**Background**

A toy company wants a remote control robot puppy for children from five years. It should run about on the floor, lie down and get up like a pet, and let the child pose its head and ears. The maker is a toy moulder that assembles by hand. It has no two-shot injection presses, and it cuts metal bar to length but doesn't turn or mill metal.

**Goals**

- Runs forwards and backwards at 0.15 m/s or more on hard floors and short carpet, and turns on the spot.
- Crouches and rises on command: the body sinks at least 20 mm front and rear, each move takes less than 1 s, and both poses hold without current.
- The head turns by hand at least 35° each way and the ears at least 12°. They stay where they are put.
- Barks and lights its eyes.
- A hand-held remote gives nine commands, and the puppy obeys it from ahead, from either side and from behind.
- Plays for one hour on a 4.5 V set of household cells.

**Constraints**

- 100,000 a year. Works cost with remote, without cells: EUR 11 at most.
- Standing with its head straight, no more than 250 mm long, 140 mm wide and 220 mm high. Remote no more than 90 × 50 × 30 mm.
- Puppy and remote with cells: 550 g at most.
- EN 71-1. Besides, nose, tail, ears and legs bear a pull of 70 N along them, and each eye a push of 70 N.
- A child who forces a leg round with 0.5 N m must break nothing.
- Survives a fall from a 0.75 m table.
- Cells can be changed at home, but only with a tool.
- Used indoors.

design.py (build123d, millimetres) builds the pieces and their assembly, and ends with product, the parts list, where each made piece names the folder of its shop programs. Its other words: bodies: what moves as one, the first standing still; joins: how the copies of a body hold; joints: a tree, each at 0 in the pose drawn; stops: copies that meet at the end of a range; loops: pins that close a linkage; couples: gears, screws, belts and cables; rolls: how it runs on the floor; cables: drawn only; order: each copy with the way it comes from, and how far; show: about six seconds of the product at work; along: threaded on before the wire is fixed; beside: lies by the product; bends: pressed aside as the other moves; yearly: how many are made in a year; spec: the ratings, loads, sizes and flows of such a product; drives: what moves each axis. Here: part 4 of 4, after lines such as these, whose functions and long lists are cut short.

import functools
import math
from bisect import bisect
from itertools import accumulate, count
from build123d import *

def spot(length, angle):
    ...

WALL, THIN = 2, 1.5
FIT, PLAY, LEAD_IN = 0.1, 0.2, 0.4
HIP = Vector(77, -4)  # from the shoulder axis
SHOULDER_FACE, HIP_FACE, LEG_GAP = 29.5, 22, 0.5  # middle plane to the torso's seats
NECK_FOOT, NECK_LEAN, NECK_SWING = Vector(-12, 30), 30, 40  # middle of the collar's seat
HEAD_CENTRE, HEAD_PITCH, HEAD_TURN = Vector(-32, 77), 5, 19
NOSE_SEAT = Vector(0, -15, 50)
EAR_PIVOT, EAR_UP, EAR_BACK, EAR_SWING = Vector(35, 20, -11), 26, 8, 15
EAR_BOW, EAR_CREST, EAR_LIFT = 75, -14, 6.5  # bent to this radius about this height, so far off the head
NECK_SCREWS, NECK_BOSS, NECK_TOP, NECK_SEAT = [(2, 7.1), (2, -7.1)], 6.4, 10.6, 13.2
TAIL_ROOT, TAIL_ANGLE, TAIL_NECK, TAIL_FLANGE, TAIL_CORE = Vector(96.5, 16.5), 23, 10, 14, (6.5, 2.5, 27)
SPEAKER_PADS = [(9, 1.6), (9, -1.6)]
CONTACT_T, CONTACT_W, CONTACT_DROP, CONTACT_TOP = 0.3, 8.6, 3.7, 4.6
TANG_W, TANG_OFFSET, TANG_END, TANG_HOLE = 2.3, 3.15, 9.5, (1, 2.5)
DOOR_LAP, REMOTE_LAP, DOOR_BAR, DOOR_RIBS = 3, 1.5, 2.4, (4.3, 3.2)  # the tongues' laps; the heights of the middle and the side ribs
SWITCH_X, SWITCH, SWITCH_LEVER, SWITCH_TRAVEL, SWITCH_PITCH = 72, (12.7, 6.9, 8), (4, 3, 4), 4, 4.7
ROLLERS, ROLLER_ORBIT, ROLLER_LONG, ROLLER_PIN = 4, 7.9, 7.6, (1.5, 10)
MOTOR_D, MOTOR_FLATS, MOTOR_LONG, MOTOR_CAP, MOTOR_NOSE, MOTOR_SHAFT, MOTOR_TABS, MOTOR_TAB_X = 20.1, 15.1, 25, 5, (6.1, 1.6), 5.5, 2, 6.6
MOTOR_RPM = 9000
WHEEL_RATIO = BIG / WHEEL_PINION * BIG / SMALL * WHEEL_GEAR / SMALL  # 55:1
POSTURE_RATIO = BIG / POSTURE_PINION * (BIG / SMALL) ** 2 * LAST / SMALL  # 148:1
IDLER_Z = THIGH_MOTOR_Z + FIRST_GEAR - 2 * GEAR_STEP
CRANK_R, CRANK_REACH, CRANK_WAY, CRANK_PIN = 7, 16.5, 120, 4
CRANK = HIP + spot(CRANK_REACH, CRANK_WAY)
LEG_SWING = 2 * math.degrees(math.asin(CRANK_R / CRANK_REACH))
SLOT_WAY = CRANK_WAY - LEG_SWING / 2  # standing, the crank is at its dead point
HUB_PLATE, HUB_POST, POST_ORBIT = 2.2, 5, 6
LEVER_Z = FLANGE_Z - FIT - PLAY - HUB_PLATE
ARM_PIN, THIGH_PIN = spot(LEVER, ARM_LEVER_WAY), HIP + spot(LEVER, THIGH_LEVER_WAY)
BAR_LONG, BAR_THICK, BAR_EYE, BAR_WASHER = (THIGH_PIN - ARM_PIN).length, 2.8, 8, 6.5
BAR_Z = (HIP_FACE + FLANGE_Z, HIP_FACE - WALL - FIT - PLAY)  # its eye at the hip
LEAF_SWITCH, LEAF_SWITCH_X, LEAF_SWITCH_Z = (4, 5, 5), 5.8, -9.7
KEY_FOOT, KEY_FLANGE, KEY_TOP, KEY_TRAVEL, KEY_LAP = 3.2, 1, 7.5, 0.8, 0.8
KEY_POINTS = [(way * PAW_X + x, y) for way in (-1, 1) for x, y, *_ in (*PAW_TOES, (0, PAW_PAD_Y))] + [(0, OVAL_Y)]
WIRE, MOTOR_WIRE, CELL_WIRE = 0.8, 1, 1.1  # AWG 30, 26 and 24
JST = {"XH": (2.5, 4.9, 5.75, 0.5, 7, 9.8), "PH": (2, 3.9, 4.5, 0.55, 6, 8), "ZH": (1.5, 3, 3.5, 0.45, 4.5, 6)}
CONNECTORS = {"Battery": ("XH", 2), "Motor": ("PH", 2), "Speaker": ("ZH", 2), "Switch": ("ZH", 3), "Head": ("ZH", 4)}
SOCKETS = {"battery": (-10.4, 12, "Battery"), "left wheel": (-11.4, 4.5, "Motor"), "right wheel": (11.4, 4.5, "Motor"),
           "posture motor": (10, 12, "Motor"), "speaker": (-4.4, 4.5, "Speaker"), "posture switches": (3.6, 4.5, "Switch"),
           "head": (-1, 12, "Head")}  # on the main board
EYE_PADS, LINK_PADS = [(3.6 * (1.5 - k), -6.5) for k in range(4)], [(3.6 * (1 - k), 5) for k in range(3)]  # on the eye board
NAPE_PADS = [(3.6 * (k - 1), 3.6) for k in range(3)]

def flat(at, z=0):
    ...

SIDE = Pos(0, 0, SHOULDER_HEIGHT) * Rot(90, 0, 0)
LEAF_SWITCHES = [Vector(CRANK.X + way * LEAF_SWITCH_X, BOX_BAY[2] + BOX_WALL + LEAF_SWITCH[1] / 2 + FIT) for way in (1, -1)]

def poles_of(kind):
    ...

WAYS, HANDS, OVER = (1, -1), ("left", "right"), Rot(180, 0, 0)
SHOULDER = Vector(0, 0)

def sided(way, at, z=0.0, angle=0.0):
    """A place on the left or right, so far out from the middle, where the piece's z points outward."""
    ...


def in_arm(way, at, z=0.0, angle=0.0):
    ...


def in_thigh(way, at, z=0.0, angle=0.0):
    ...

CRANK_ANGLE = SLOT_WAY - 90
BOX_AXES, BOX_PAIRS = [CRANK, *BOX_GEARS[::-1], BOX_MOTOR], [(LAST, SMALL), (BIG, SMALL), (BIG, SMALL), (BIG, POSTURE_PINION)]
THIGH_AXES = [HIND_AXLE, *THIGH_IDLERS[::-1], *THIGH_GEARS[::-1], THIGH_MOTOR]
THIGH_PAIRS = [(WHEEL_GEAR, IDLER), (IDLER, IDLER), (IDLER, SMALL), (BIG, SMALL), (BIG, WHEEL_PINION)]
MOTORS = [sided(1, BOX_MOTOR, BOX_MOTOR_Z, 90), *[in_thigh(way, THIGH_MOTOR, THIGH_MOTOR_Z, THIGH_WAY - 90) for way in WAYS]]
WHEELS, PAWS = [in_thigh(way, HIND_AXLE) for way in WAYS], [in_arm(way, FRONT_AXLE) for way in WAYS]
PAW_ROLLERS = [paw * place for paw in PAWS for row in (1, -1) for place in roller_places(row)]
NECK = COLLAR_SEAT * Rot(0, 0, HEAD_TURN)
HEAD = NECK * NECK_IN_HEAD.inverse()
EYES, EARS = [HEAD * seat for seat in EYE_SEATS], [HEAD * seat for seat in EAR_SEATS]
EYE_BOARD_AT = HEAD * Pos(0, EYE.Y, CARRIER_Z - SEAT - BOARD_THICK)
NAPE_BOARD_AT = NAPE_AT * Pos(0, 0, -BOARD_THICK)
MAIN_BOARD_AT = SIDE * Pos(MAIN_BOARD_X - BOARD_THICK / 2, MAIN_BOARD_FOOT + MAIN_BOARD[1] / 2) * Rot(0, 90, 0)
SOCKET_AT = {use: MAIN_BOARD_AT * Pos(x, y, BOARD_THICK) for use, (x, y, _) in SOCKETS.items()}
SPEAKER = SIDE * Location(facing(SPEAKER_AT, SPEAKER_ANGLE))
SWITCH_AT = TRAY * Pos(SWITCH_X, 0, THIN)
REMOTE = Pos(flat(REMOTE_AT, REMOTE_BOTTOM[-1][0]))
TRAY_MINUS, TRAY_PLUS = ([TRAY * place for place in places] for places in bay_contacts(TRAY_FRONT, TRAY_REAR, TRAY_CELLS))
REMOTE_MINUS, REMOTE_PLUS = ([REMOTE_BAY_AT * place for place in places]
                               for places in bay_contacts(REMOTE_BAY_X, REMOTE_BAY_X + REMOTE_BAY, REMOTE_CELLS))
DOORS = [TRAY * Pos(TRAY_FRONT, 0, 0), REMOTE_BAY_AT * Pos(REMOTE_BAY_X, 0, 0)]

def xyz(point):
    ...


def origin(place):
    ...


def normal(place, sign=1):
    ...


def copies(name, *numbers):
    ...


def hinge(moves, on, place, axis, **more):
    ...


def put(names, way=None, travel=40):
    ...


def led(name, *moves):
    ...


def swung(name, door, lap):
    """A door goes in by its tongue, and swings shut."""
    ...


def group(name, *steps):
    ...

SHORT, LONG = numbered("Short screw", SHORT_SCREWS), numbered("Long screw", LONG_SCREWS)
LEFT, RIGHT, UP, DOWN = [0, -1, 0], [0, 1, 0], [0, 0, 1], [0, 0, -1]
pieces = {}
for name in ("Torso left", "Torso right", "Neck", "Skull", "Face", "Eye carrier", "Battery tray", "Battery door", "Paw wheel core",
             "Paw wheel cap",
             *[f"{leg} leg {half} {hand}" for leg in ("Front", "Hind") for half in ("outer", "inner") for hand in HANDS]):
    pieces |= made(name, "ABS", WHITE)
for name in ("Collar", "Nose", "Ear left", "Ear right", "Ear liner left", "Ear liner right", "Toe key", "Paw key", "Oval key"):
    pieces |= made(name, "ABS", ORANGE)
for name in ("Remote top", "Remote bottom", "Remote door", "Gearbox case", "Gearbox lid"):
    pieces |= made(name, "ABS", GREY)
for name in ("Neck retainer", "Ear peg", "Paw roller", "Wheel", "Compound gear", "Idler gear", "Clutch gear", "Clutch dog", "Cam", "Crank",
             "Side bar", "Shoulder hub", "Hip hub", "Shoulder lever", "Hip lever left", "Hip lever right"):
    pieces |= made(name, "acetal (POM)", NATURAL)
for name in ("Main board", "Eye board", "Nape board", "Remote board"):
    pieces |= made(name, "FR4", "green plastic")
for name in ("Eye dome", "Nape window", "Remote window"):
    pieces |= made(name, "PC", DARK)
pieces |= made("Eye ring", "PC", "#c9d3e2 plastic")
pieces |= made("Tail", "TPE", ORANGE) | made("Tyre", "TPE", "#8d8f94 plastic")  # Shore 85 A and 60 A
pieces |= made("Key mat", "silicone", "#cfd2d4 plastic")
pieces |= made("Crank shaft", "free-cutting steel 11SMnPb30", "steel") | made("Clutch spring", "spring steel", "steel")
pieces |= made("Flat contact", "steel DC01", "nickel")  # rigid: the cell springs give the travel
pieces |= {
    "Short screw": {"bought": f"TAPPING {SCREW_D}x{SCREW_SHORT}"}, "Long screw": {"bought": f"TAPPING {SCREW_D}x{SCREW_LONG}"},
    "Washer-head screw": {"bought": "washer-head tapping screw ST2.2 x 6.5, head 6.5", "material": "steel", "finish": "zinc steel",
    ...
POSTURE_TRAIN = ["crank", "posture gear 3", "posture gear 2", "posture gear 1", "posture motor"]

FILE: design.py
POSTURE_WHEELS = ["Clutch gear-1", *copies("Compound gear", 1, 2, 3), "Posture pinion-1"]
CRANK_PIN_AT = CRANK + spot(CRANK_R, CRANK_ANGLE)
# In the order of their domes
REMOTE_KEYS = {}
for k, hand in enumerate(HANDS):
    REMOTE_KEYS |= {f"{hand} toe key {n}": f"Toe key-{3 * k + n}" for n in (1, 2, 3)} | {f"{hand} paw key": f"Paw key-{k + 1}"}
REMOTE_KEYS["program key"] = "Oval key-1"
PILLS = copies("Carbon pill", *range(1, len(KEY_POINTS) + 1))
PLUGGED = [(f"{kind} socket-{n}", f"{kind} plug-{n}") for kind in CONNECTORS for n in ((1, 2, 3) if kind == "Motor" else (1,))]
# Three of each in the tray, two in the remote
MINUS_CONTACTS, PLUS_CONTACTS = (copies("Flat contact", *range(first, first + 5)) for first in (1, 6))
bodies = {
    "torso": ["Torso left-1", "Torso right-1"],
    "neck": ["Neck-1", "Neck retainer-1", "Skull-1", "Face-1", "Nose-1", *copies("Eye ring", 1, 2), *copies("Eye dome", 1, 2),
             "Eye carrier-1", "Eye board-1", "Nape window-1", "Nape board-1", "Cable tie-1", *copies("Ear O-ring", 1, 2),
             *SHORT["nose"], *SHORT["nape"], *LONG["neck"], *LONG["retainer"], *LONG["head"], *LONG["eyes"]],
    "crank": ["Clutch gear-1", "Clutch dog-1", "Clutch spring-1", "Clutch ring-1", "Cam-1", "Crank shaft-1", *copies("Crank", 1, 2)],
    **{body: [gear] for body, gear in zip(POSTURE_TRAIN[1:4], POSTURE_WHEELS[1:])},
    "posture motor": ["Motor shaft-1", "Posture pinion-1"], "power switch": ["Power switch lever-1"],
    **{body: [key] for body, key in REMOTE_KEYS.items()}}
joints = [hinge("neck", "torso", NECK, normal(NECK), range=[-NECK_SWING - HEAD_TURN, NECK_SWING - HEAD_TURN],
                holds_by=["Neck O-ring-1", "Neck retainer-1"]),
          *[hinge(body, "torso", sided(1, at), LEFT) for body, at in zip(POSTURE_TRAIN, BOX_AXES)],
          {"name": "power switch", "type": "slide", "on": "torso", "moves": "power switch", "at": origin(SWITCH_AT), "axis": RIGHT,
           "range": [0, SWITCH_TRAVEL], "holds_by": ["Power switch lever-1", "Power switch-1"]},
          *[{"name": body, "type": "slide", "on": "torso", "moves": body, "at": origin(REMOTE * Pos(x, y, KEY_TOP)),
             "axis": normal(REMOTE, -1), "range": [0, KEY_TRAVEL]}
            for body, (x, y) in zip(REMOTE_KEYS, KEY_POINTS)]]
stops = [{"joint": "neck", "at": way * NECK_SWING - HEAD_TURN, "between": ["Neck retainer-1", "Collar-1"]} for way in WAYS]
couples = [{"follows": POSTURE_TRAIN[k + 1], "drive": POSTURE_TRAIN[k], "ratio": -wheel_teeth / driver_teeth,
            "between": [POSTURE_WHEELS[k + 1], POSTURE_WHEELS[k]]}
           for k, (wheel_teeth, driver_teeth) in enumerate(BOX_PAIRS)]
# The crank runs clockwise, seen from the left: the puppy drops in 130 degrees with 94 mN m at most, and rises in 230 against 48.
drives = [{"joint": "crank", "by": ["Motor-1", "Motor shaft-1"], "rated": 0.08, "peak": 0.12,
           "speed": round(6 * MOTOR_RPM / POSTURE_RATIO)}]
# Should a press fit relax, the hip levers keep the cranks on, the lid the pins and switches, and the soldered wires the contacts.
joins = [["Posture pinion-1", "Motor shaft-1", "press"], *[[crank, "Crank shaft-1", "press"] for crank in copies("Crank", 1, 2)],
         *[[pin, "Gearbox case-1", "press"] for pin in copies("Gear pin", 1, 2, 3)],
         *[[switch, "Gearbox case-1", "press"] for switch in copies("Leaf switch", 1, 2)],
         *[[f"Cell spring-{n}", contact, "solder"] for n, contact in enumerate(MINUS_CONTACTS, 1)],
         *[[contact, "Battery tray-1", "press"] for contact in MINUS_CONTACTS[:3] + PLUS_CONTACTS[:3]],
         *[[contact, "Remote board-1", "solder"] for contact in MINUS_CONTACTS[3:] + PLUS_CONTACTS[3:]],
         *[[f"Capacitor-{n}", f"Motor-{n}", "solder"] for n in (1, 2, 3)], *[[name, "Main board-1", "solder"] for name, _ in PLUGGED],
         *[["Key mat-1", pill, "overmould"] for pill in PILLS], ["Clutch ring-1", "Cam-1", "clamp"], ["Ribbon-1", "Battery tray-1", "glue"]]
loops, limbs_built = [], []

# Each side: ear, linkage, front leg with its omni wheel, hind leg with its wheel drive
for k, (way, hand) in enumerate(zip(WAYS, HANDS)):
    n, out, back = k + 1, [0, -way, 0], [0, way, 0]
    ear, shoulder, hip, bar, paw = (f"{hand} {part}" for part in ("ear", "shoulder", "hip", "side bar", "paw wheel"))
    train = [f"{hand} {part}" for part in ("wheel", "idler 2", "idler 1", "gear 2", "gear 1", "motor")]
    wheels = [f"Wheel-{n}", *copies("Idler gear", 2 * k + 1, 2 * k + 2), *copies("Compound gear", 2 * k + 4, 2 * k + 5),
              f"Wheel pinion-{n}"]
    arm, thigh = ([f"{leg} leg {half} {hand}-1" for half in ("inner", "outer")] for leg in ("Front", "Hind"))
    pins = copies("Gear pin", 2 * k + 4, 2 * k + 5) + copies("Idler pin", 2 * k + 1, 2 * k + 2)
    caps = copies("Paw wheel cap", 2 * k + 1, 2 * k + 2)
    rollers = range(2 * ROLLERS * k + 1, 2 * ROLLERS * n + 1)
    bodies |= {ear: [f"Ear {hand}-1", f"Ear liner {hand}-1", f"Ear peg-{n}", SHORT["ears"][k]],
               shoulder: [f"Shoulder hub-{n}", f"Shoulder lever-{n}", *copies("Washer-head screw", n, n + 2), *arm, f"Paw axle-{n}",
                          *SHORT[f"{hand} front leg"], LONG["shoulders"][k]],
               hip: [f"Hip hub-{n}", f"Hip lever {hand}-1", *thigh, f"Motor-{n + 1}", f"Capacitor-{n + 1}", f"Wheel axle-{n}", *pins,
                     *SHORT[f"{hand} hind leg"], LONG["hips"][k]],
               bar: [f"Side bar-{n}"], paw: [f"Paw wheel core-{n}", *caps, *copies("Roller pin", *rollers)],
               **{f"roller {r}": [f"Paw roller-{r}"] for r in rollers}, **{body: [gear] for body, gear in zip(train, wheels)}}
    bodies[train[0]].append(f"Tyre-{n}")
    bodies[train[-1]].append(f"Motor shaft-{n + 1}")
    joints += [hinge(ear, "neck", EARS[k], normal(EARS[k], way), range=[-EAR_SWING, EAR_SWING],
                     holds_by=[f"Ear O-ring-{n}", f"Ear peg-{n}"]),
               hinge(shoulder, "torso", sided(way, SHOULDER, SHOULDER_FACE), LEFT, range=[-round(LEG_SWING, 1), 0]),
               hinge(hip, "torso", sided(way, HIP, HIP_FACE), LEFT, range=[0, round(LEG_SWING, 1)]),
               hinge(bar, shoulder, sided(way, ARM_PIN, BAR_Z[1] + BAR_THICK / 2), LEFT),
               hinge(paw, shoulder, PAWS[k], LEFT),
               *[hinge(f"roller {r}", paw, PAW_ROLLERS[r - 1], normal(PAW_ROLLERS[r - 1])) for r in rollers],
               *[hinge(body, hip, in_thigh(way, at, IDLER_Z), LEFT) for body, at in zip(train, THIGH_AXES)]]
    stops += [{"joint": ear, "at": end * EAR_SWING, "between": [f"Ear liner {hand}-1", "Skull-1"]} for end in WAYS]
    loops += [{"between": [hip, "crank"], "type": "slot", "at": origin(sided(way, CRANK_PIN_AT, HIP_FACE + LEVER_Z + HUB_PLATE / 2)),
               "axis": LEFT, "along": xyz((spot(1, SLOT_WAY).X, 0, spot(1, SLOT_WAY).Y))},
              {"between": [bar, hip], "at": origin(sided(way, THIGH_PIN, sum(BAR_Z) / 2)), "axis": LEFT}]
    couples += [{"follows": train[j + 1], "drive": train[j], "ratio": -wheel_teeth / driver_teeth, "between": [wheels[j + 1], wheels[j]]}
                for j, (wheel_teeth, driver_teeth) in enumerate(THIGH_PAIRS)]
    drives += [{"joint": train[0], "by": [f"Motor-{n + 1}", f"Motor shaft-{n + 1}"], "rated": 0.035, "peak": 0.1,
                "speed": round(6 * MOTOR_RPM / WHEEL_RATIO)}]
    joins += [[f"Ear {hand}-1", f"Ear liner {hand}-1", "glue"], [f"Eye dome-{n}", f"Eye ring-{n}", "glue"],
              [wheels[-1], f"Motor shaft-{n + 1}", "press"], [f"Tyre-{n}", wheels[0], "press"],
              *[[pin, thigh[0], "press"] for pin in pins], *[[cap, f"Paw wheel core-{n}", "press"] for cap in caps]]
    limbs_built += [
        *[group(f"roller {r}", put(f"Paw roller-{r}"), put(f"Roller pin-{r}", normal(PAW_ROLLERS[r - 1]), 12)) for r in rollers],
        group(paw, put(f"Paw wheel core-{n}"), *[put(f"@roller {r}", out, 10) for r in rollers[:ROLLERS]], put(caps[0], out, 12),
              *[put(f"@roller {r}", back, 10) for r in rollers[ROLLERS:]], put(caps[1], back, 12)),
        group(f"{hand} front leg", put(arm[0]), put(f"Paw axle-{n}", out), put(f"@{paw}", out), put(arm[1], out),
              put(SHORT[f"{hand} front leg"], back, 25)),
        group(train[0], put(wheels[0]), put(f"Tyre-{n}", back, 12)),
        group(train[-1], put([f"Motor-{n + 1}", f"Motor shaft-{n + 1}"]), put(wheels[-1], out, 8), put(f"Capacitor-{n + 1}", back, 8)),
        group(f"{hand} hind leg", put(thigh[0]), put([*pins, f"Wheel axle-{n}"], out), put(f"@{train[-1]}", out), put(f"@{train[0]}", out),
              *[put(gear, out, 25) for gear in wheels[1:5]],
              put(thigh[1], out), put(SHORT[f"{hand} hind leg"], back, 25)),
        # Each half of the torso is finished by itself: the hind leg's plug is passed through hub and lever, and hangs inside.
        group(f"{hand} side", put(f"Torso {hand}-1"), put([f"Shoulder hub-{n}", f"Hip hub-{n}"], back, 60),
              *[put(name, out) for name in (f"@{hand} front leg", f"@{hand} hind leg", [LONG["shoulders"][k], LONG["hips"][k]])],
              put(f"Shoulder lever-{n}", back), put(f"Side bar-{n}", back), put(copies("Washer-head screw", n, n + 2), back),
              put(f"Hip lever {hand}-1", back)),
        group(f"{hand} ear peg", put(f"Ear peg-{n}"), put(f"Ear O-ring-{n}", normal(EARS[k]), 8))]

FORWARD, NECK_UP, KEY_SIDE, CELL_SIDE = HEAD.z_axis.direction, NECK.z_axis.direction, normal(REMOTE), normal(REMOTE, -1)
order = [
    *limbs_built,
    group("posture motor", put(["Motor-1", "Motor shaft-1"]), put("Posture pinion-1", LEFT, 8), put("Capacitor-1", RIGHT, 8)),
    group("clutch", put("Cam-1"), *[put(f"Clutch {part}-1", LEFT, 20) for part in ("spring", "dog", "gear", "ring")]),
    group("crank shaft", put("Crank-2"), put("Crank shaft-1", LEFT, 10)),
    group("gearbox", put("Gearbox case-1"), put(copies("Gear pin", 1, 2, 3), LEFT, 20),
          *[put([f"Leaf switch-{n}", f"Switch leaf-{n}"], LEFT, 20) for n in (1, 2)], put("@posture motor", LEFT),
          put("@crank shaft", RIGHT),
          *[put(name, LEFT, 30) for name in ("@clutch", *POSTURE_WHEELS[1:4], "Gearbox lid-1")],
          put(SHORT["gearbox"], LEFT, 25), put("Crank-1", LEFT, 12)),
    *[group(f"minus contact {n}", put(contact), put(f"Cell spring-{n}", xyz(place.x_axis.direction), 8))
      for n, (contact, place) in enumerate(zip(MINUS_CONTACTS, TRAY_MINUS + REMOTE_MINUS), 1)],
    group("tray", put("Battery tray-1"), *[put(name, DOWN) for n in (3, 2, 1) for name in (f"@minus contact {n}", PLUS_CONTACTS[n - 1])],
          put(["Power switch-1", "Power switch lever-1"], UP, 15), put("Ribbon-1", DOWN)),
    group("main board", put("Main board-1"), *[put(list(half), normal(MAIN_BOARD_AT), 15) for half in zip(*PLUGGED)]),
    group("key mat", put("Key mat-1"), put(PILLS, CELL_SIDE, 5)),
    group("face", put("Face-1"), put("Nose-1", xyz(FORWARD), 10), put(SHORT["nose"], xyz(-FORWARD), 60),
          *[led(f"Eye {part}-{k + 1}", eye.z_axis.direction * -travel, FORWARD * -45) for k, eye in enumerate(EYES)
            for part, travel in (("ring", 5), ("dome", 9))],
          put("Eye carrier-1", xyz(-FORWARD)), put("Eye board-1", xyz(-FORWARD)), put(LONG["eyes"], xyz(-FORWARD))),
    group("head", put("Skull-1"), put("Neck-1", xyz(-NECK_UP), 20), put(LONG["neck"], xyz(NECK_UP), 15),
          put("Cable tie-1", xyz(NECK_UP), 10), *[put(name, xyz(FORWARD), 50) for name in ("Nape window-1", "Nape board-1", SHORT["nape"])],
          *[step for k, hand in enumerate(HANDS)
            for step in (led(f"@{hand} ear peg", EARS[k].z_axis.direction * -6, FORWARD * 35),
                         put(f"Ear liner {hand}-1", normal(EARS[k]), 15),
                         put(SHORT["ears"][k], normal(EARS[k]), 15),
                         put(f"Ear {hand}-1", normal(EARS[k]), 15))],
          put("@face", xyz(FORWARD), 20), put(LONG["head"], xyz(-FORWARD), 50),
          *[put(name, xyz(-NECK_UP), 20) for name in ("Collar-1", "Neck O-ring-1", "Neck retainer-1", LONG["retainer"])]),
    group("remote base", put("Remote bottom-1"), *[put(f"@minus contact {n}", CELL_SIDE, 20) for n in (4, 5)],
          put(PLUS_CONTACTS[3:], CELL_SIDE, 20), *[put(name, KEY_SIDE, 15) for name in ("Remote window-1", "Remote board-1", "@key mat")]),
    group("remote", put("Remote top-1"),
          *[put(name, CELL_SIDE, 25) for name in (list(REMOTE_KEYS.values()), "@remote base", SHORT["remote"])],
          put(copies("AAA cell", 1, 2), CELL_SIDE, 15), swung("Remote door-1", DOORS[1], REMOTE_LAP), put("Door screw-2", CELL_SIDE, 10)),
    put("@left side"),
    # The main board takes its plugs outside the torso, and slides in last.
    *[put(name, RIGHT, 90) for name in ("@tray", "@gearbox", "Speaker-1", "Tail-1", "@head", "@main board", "@right side", LONG["torso"])],
    # Each door screw cuts its own thread through its door on the way in, and is captive from then on.
    put("AA cell-3", DOWN, 35), put(copies("AA cell", 1, 2), DOWN, 25), swung("Battery door-1", DOORS[0], DOOR_LAP),
    put("Door screw-1", DOWN, 12), put("@remote", RIGHT)]


def run(body, place, *points):
    return [(body, (place * Pos(point)).position) for point in points]


def inside(*points):
    return run("torso", SIDE, *points)


def plug(use, pole):
    """A wire's way out of its plug on the main board."""
    kind = SOCKETS[use][2]
    mated = JST[CONNECTORS[kind][0]][-1]
    return run("torso", SOCKET_AT[use], *[(poles_of(kind)[pole], 0, mated - deep) for deep in (WALL, 1, 0)])


def tang(contact):
    return run("torso", contact, (CONTACT_T / 2, TANG_OFFSET, TANG_END - CELL_WIRE / 2 + FIT / 2))


def wire(colour, way, d=WIRE):
    points = [point for _, point in way]
    ahead = [(b - a).normalized() for a, b in zip(points, points[1:])]
    turns = [(a + b).normalized() for a, b in zip(ahead[:1] + ahead, ahead + ahead[-1:])]
    return {"d": d, "finish": f"{colour} plastic", "through": [[body, xyz(point), xyz(turn)] for (body, point), turn in zip(way, turns)]}


# Rails: 4.5 V from three AA cells, 3 A at most (AWG 24, the 3 A slide switch, the XH plug, a resettable fuse that holds 1.5 A), feeds two
# DRV8833 double bridges; behind an RC filter, 4.2 V, 30 mA feeds the controller, the eyes and the three infrared receivers.
# Each motor (0.35 A running) has a bridge, a PH plug and a pair of AWG 26 wires, those of the wheels through the hip hubs.
# The bridge holds it to 0.9 A; the controller reads the shunt, and cuts a motor that stays over 0.6 A (1.5 W, stalled) for a second.
# The fourth bridge drives the speaker through 10 ohm (0.25 A). The two leaf switches go to the controller's inputs, with a common ground.
# Four wires climb through the neck: 4.2 V, ground, eye lights, receivers; three more lead from the eye board to the nape board.
# There is no stop button: the slide switch cuts everything.
# The remote has 3 V from two AAA cells, whose contacts are soldered into its board.
SWITCH_TAGS = [run("torso", SWITCH_AT, (0, -k * SWITCH_PITCH, SWITCH[2] + 1.6)) for k in (0, 1)]
LEAF_TAGS = [[inside((at.X + way * 0.8, at.Y - LEAF_SWITCH[1] / 2 - 2.8, LEAF_SWITCH_Z + LEAF_SWITCH[2] / 2)) for way in WAYS]
             for at in LEAF_SWITCHES]
REAR_LINK = [(58.8, -9.8, 10.2), (61.4, -11.8, 8.2), (61.4, -15.6, 4.6), (60.4, -17.4, 0)]  # from one tang to the middle plane
cables = [wire(colour, start + inside(*way) + end, CELL_WIRE) for colour, start, way, end in (
    ("black", plug("battery", 1), [(9.6, 15.3, 9), (11.5, 11.2, 8.2), (10.6, 6.4, 5.4), (8.6, 4.2, -1), (6.8, 4, -7.2), (5.4, 1.4, -11),
                                   (3.6, -4.5, -11.2)], tang(TRAY_MINUS[0])),
    ("yellow", tang(TRAY_PLUS[0]), [(x, y, -z) for x, y, z in REAR_LINK] + REAR_LINK[-2::-1], tang(TRAY_MINUS[1])),
    ("yellow", tang(TRAY_PLUS[1]), [(2.7, -1.5, 12), (2.7, 3.2, 9.8), (2.7, 4.8, 5.4), (2.7, 4.8, 0.4)], tang(TRAY_MINUS[2])),
    ("red", tang(TRAY_PLUS[2]), [(57.9, 3, 0), (58.5, 1.2, 3.4), (58.5, -3, 4.6), (58.7, -8.4, 3.8), (61, -13.2, 2.8), (65.6, -14.8, 2.4),
                                 (69.5, -15, 1.5)], SWITCH_TAGS[0]),
    ("red", plug("battery", 0), [(9.6, 15.3, 11.6), (11.5, 11.2, 11.4), (11.6, -1, 10.4), (13.2, -5.4, 10), (17.7, -7.4, 9.9),
                                 (24, -7.6, 9.9), (46, -7.6, 9.9), (54, -7.6, 9.9), (59, -8.8, 9.6), (64, -12, 8.4)], SWITCH_TAGS[1]))]
for pole, (side, colour) in enumerate(((1, "red"), (-1, "black"))):
    for k, (way, hand) in enumerate(zip(WAYS, HANDS)):
        out = side * way  # 1 for the wire that lies further from the middle
        z = 12 + 0.6 * out
        lane = [(7.2, 7.9, 11.4 + out), (8.7, 4.6, 11.4 + out), (9.2, -3, z), (11, -7.6, z), (15.5, -9.4, z), (22, -9.5, z), (46, -9.5, z),
                (53, -9.5, z + 0.8), (59, -9.5, z + 0.9), (68, -11.6 - 0.6 * out, 12.4), (73.6 + 0.6 * out, -10.6 - 0.5 * out, 12.6),
                (76.6 + 0.7 * out, -7.2, 13.9)]
        through_hub = (0.7, 5.6, -8.6), (1, 5.8, -4.8), (3, 4.2, -1.7), (MOTOR_TAB_X, 0.4, -1)
        tag = run(f"{hand} hip", MOTORS[k + 1], *[(-out * x, -way * y, z - MOTOR_LONG) for x, y, z in through_hub])
        cables += [wire(colour, plug(f"{hand} wheel", pole) + inside(*[(x, y, way * z) for x, y, z in lane]) + tag, MOTOR_WIRE)]
    over = inside((7.8, 16.8 + side / 2, -11.4 + side), (10.2, 17.4 + side * 0.6, -15.4), (13.4, 17.4 + side * 0.6, -17.9),
                  (17.6, 16.2 + 2.2 * side, -18.2), (20.4, 15.3 + 4.8 * side, -17.6))
    tag = run("torso", MOTORS[0], (side * MOTOR_TAB_X, 0, -MOTOR_LONG - 1))
    cables += [wire(colour, plug("posture motor", pole) + over + tag, MOTOR_WIRE)]
    z = 5 + 0.6 * side
    over = inside((4.9, 10, 4.4 + 0.75 * side), (6, 13, z - 0.3), (6, 19.6, z), (4.6, 23, z), (1, 24, z), (-5, 23.6, z), (-10, 17, z),
                  (-16, 4, 2 + 1.6 * side))
    cables += [wire("white", plug("speaker", pole) + over + run("torso", SPEAKER, (*SPEAKER_PADS[1 - pole], -3.8)))]
for pole, (colour, tag) in enumerate((("green", LEAF_TAGS[1][1]), ("black", LEAF_TAGS[1][0]), ("blue", LEAF_TAGS[0][0]))):
    x, z = tag[0][1].X, -9.5 - 0.9 * pole
    lane = inside((5, 8.4, -2.7 - 1.5 * pole), (7.4, 6.6, -5.4 - 1.2 * pole), (10.6, 4, z + 0.4), (11.6, -2.6, z - 0.3), (13.2, -6.6, z),
                  (17.5, -8.4, z), (24, -8.5, z), (46, -8.5, z), (56.4, -8.5, z), (x - 2.6, -9 - 0.2 * pole, z + 0.5))
    cables += [wire(colour, plug("posture switches", pole) + lane + tag)]
cables += [wire("black", LEAF_TAGS[1][0] + inside((66.4, -10.4, -7.6), (71.1, -10.4, -7.6)) + LEAF_TAGS[0][1])]
for pole, colour in enumerate(("red", "black", "blue", "white")):
    z = 1.5 - pole
    # The tie rests on the skull's floor and takes a pull on the wires; the arch above it lets the face come off.
    tied = Vector(-1, 0) + spot(WIRE * 0.72, -135 + 90 * pole)
    climb = run("neck", NECK, (-1, -z, -3), *[flat(tied, NECK_SEAT + high) for high in (-4, 0, 4)], flat(tied * 2, NECK_SEAT + 22))
    climb += run("neck", EYE_BOARD_AT, (z * 1.6, 4, -20), (z * 2.6, -1, -10), (*EYE_PADS[pole], -3.5), (*EYE_PADS[pole], 0))
    over = inside((4.9, 17.5, 1 + 1.5 * z), (5.8, 20.4, 1 + 1.3 * z), (4.4, 23.1, 0.8 + 1.1 * z), (1, 24, 0.5 + z), (-6.5, 23.6, z))
    cables += [wire(colour, plug("head", pole) + over + climb)]
for eye, nape, colour in zip(LINK_PADS, NAPE_PADS, ("red", "black", "white")):
    arch = run("neck", EYE_BOARD_AT, (*eye, 0), (*eye, -4), (eye[0], 17, -15), (eye[0], 17, -29))
    cables += [wire(colour, arch + run("neck", NAPE_BOARD_AT, (*nape, -4), (*nape, 0)))]

PULL = 70
product = {
    "name": "Remote-controlled robot puppy", "yearly": 100000, "pieces": pieces, "bodies": bodies, "joins": joins, "joints": joints,
    "stops": stops, "loops": loops, "couples": couples, "drives": drives,
    "bends": [[leaf, "Cam-1"] for leaf in copies("Switch leaf", 1, 2)] + [["Key mat-1", key] for key in REMOTE_KEYS.values()],
    "rolls": {"along": [-1, 0, 0], "wheels": [[f"{hand} wheel", f"Tyre-{k + 1}"] for k, hand in enumerate(HANDS)]
              + [[f"{hand} paw wheel", *copies("Paw roller", *range(2 * ROLLERS * k + 1, 2 * ROLLERS * (k + 1) + 1))]
                 for k, hand in enumerate(HANDS)]},
    "beside": ["Remote bottom-1"], "cables": cables, "order": order,
    "show": [{"move": {"program key": KEY_TRAVEL}, "light": True, "seconds": 0.4},
             {"move": {"program key": 0, "roll": 120}, "seconds": 1.2},
             {"move": {"neck": -NECK_SWING - HEAD_TURN, "left ear": EAR_SWING, "right ear": EAR_SWING}, "seconds": 0.8},
             {"move": {"crank": LEG_SWING - 180, "left ear": -EAR_SWING, "right ear": -EAR_SWING}, "seconds": 0.8},
             {"move": {"crank": -360, "neck": 0, "left ear": 0, "right ear": 0}, "seconds": 1.2},
             {"move": {"crank": -720, "roll": 0}, "seconds": 1.8}],
    # The mass is an estimate: 430 g for the puppy and 50 g for its remote, with cells.
    "spec": {"grams": 480, "volts": 4.5, "run_hours": 1,
             "loads": [{"on": "Nose-1", "newtons": PULL, "way": xyz(FORWARD), "at": origin(HEAD * Pos(NOSE_SEAT) * Pos(0, 0, 5))},
                       {"on": "Tail-1", "newtons": PULL, "way": xyz(SIDE.x_axis.direction.rotate(Axis.Y, -TAIL_ANGLE)),
                        "at": origin(SIDE * Pos(TAIL_ROOT + spot(15, TAIL_ANGLE)))},
                       *[{"on": f"Ear {hand}-1", "newtons": PULL, "way": xyz(-ear.y_axis.direction),
                          "at": origin(ear * Pos(0, -30, EAR_LIFT + 5))} for hand, ear in zip(HANDS, EARS)],
                       # A leg is pulled along its length; across it, it takes no more than its pawls let through.
                       *[{"on": f"{leg} leg outer {hand}-1", "newtons": PULL, "way": DOWN, "at": origin(place(way, (0, -50), 8))}
                         for leg, place in (("Front", in_arm), ("Hind", in_thigh)) for way, hand in zip(WAYS, HANDS)],
                       *[{"joint": f"{hand} {joint}", "newton_metres": 0.5} for joint in ("shoulder", "hip") for hand in HANDS]]}}
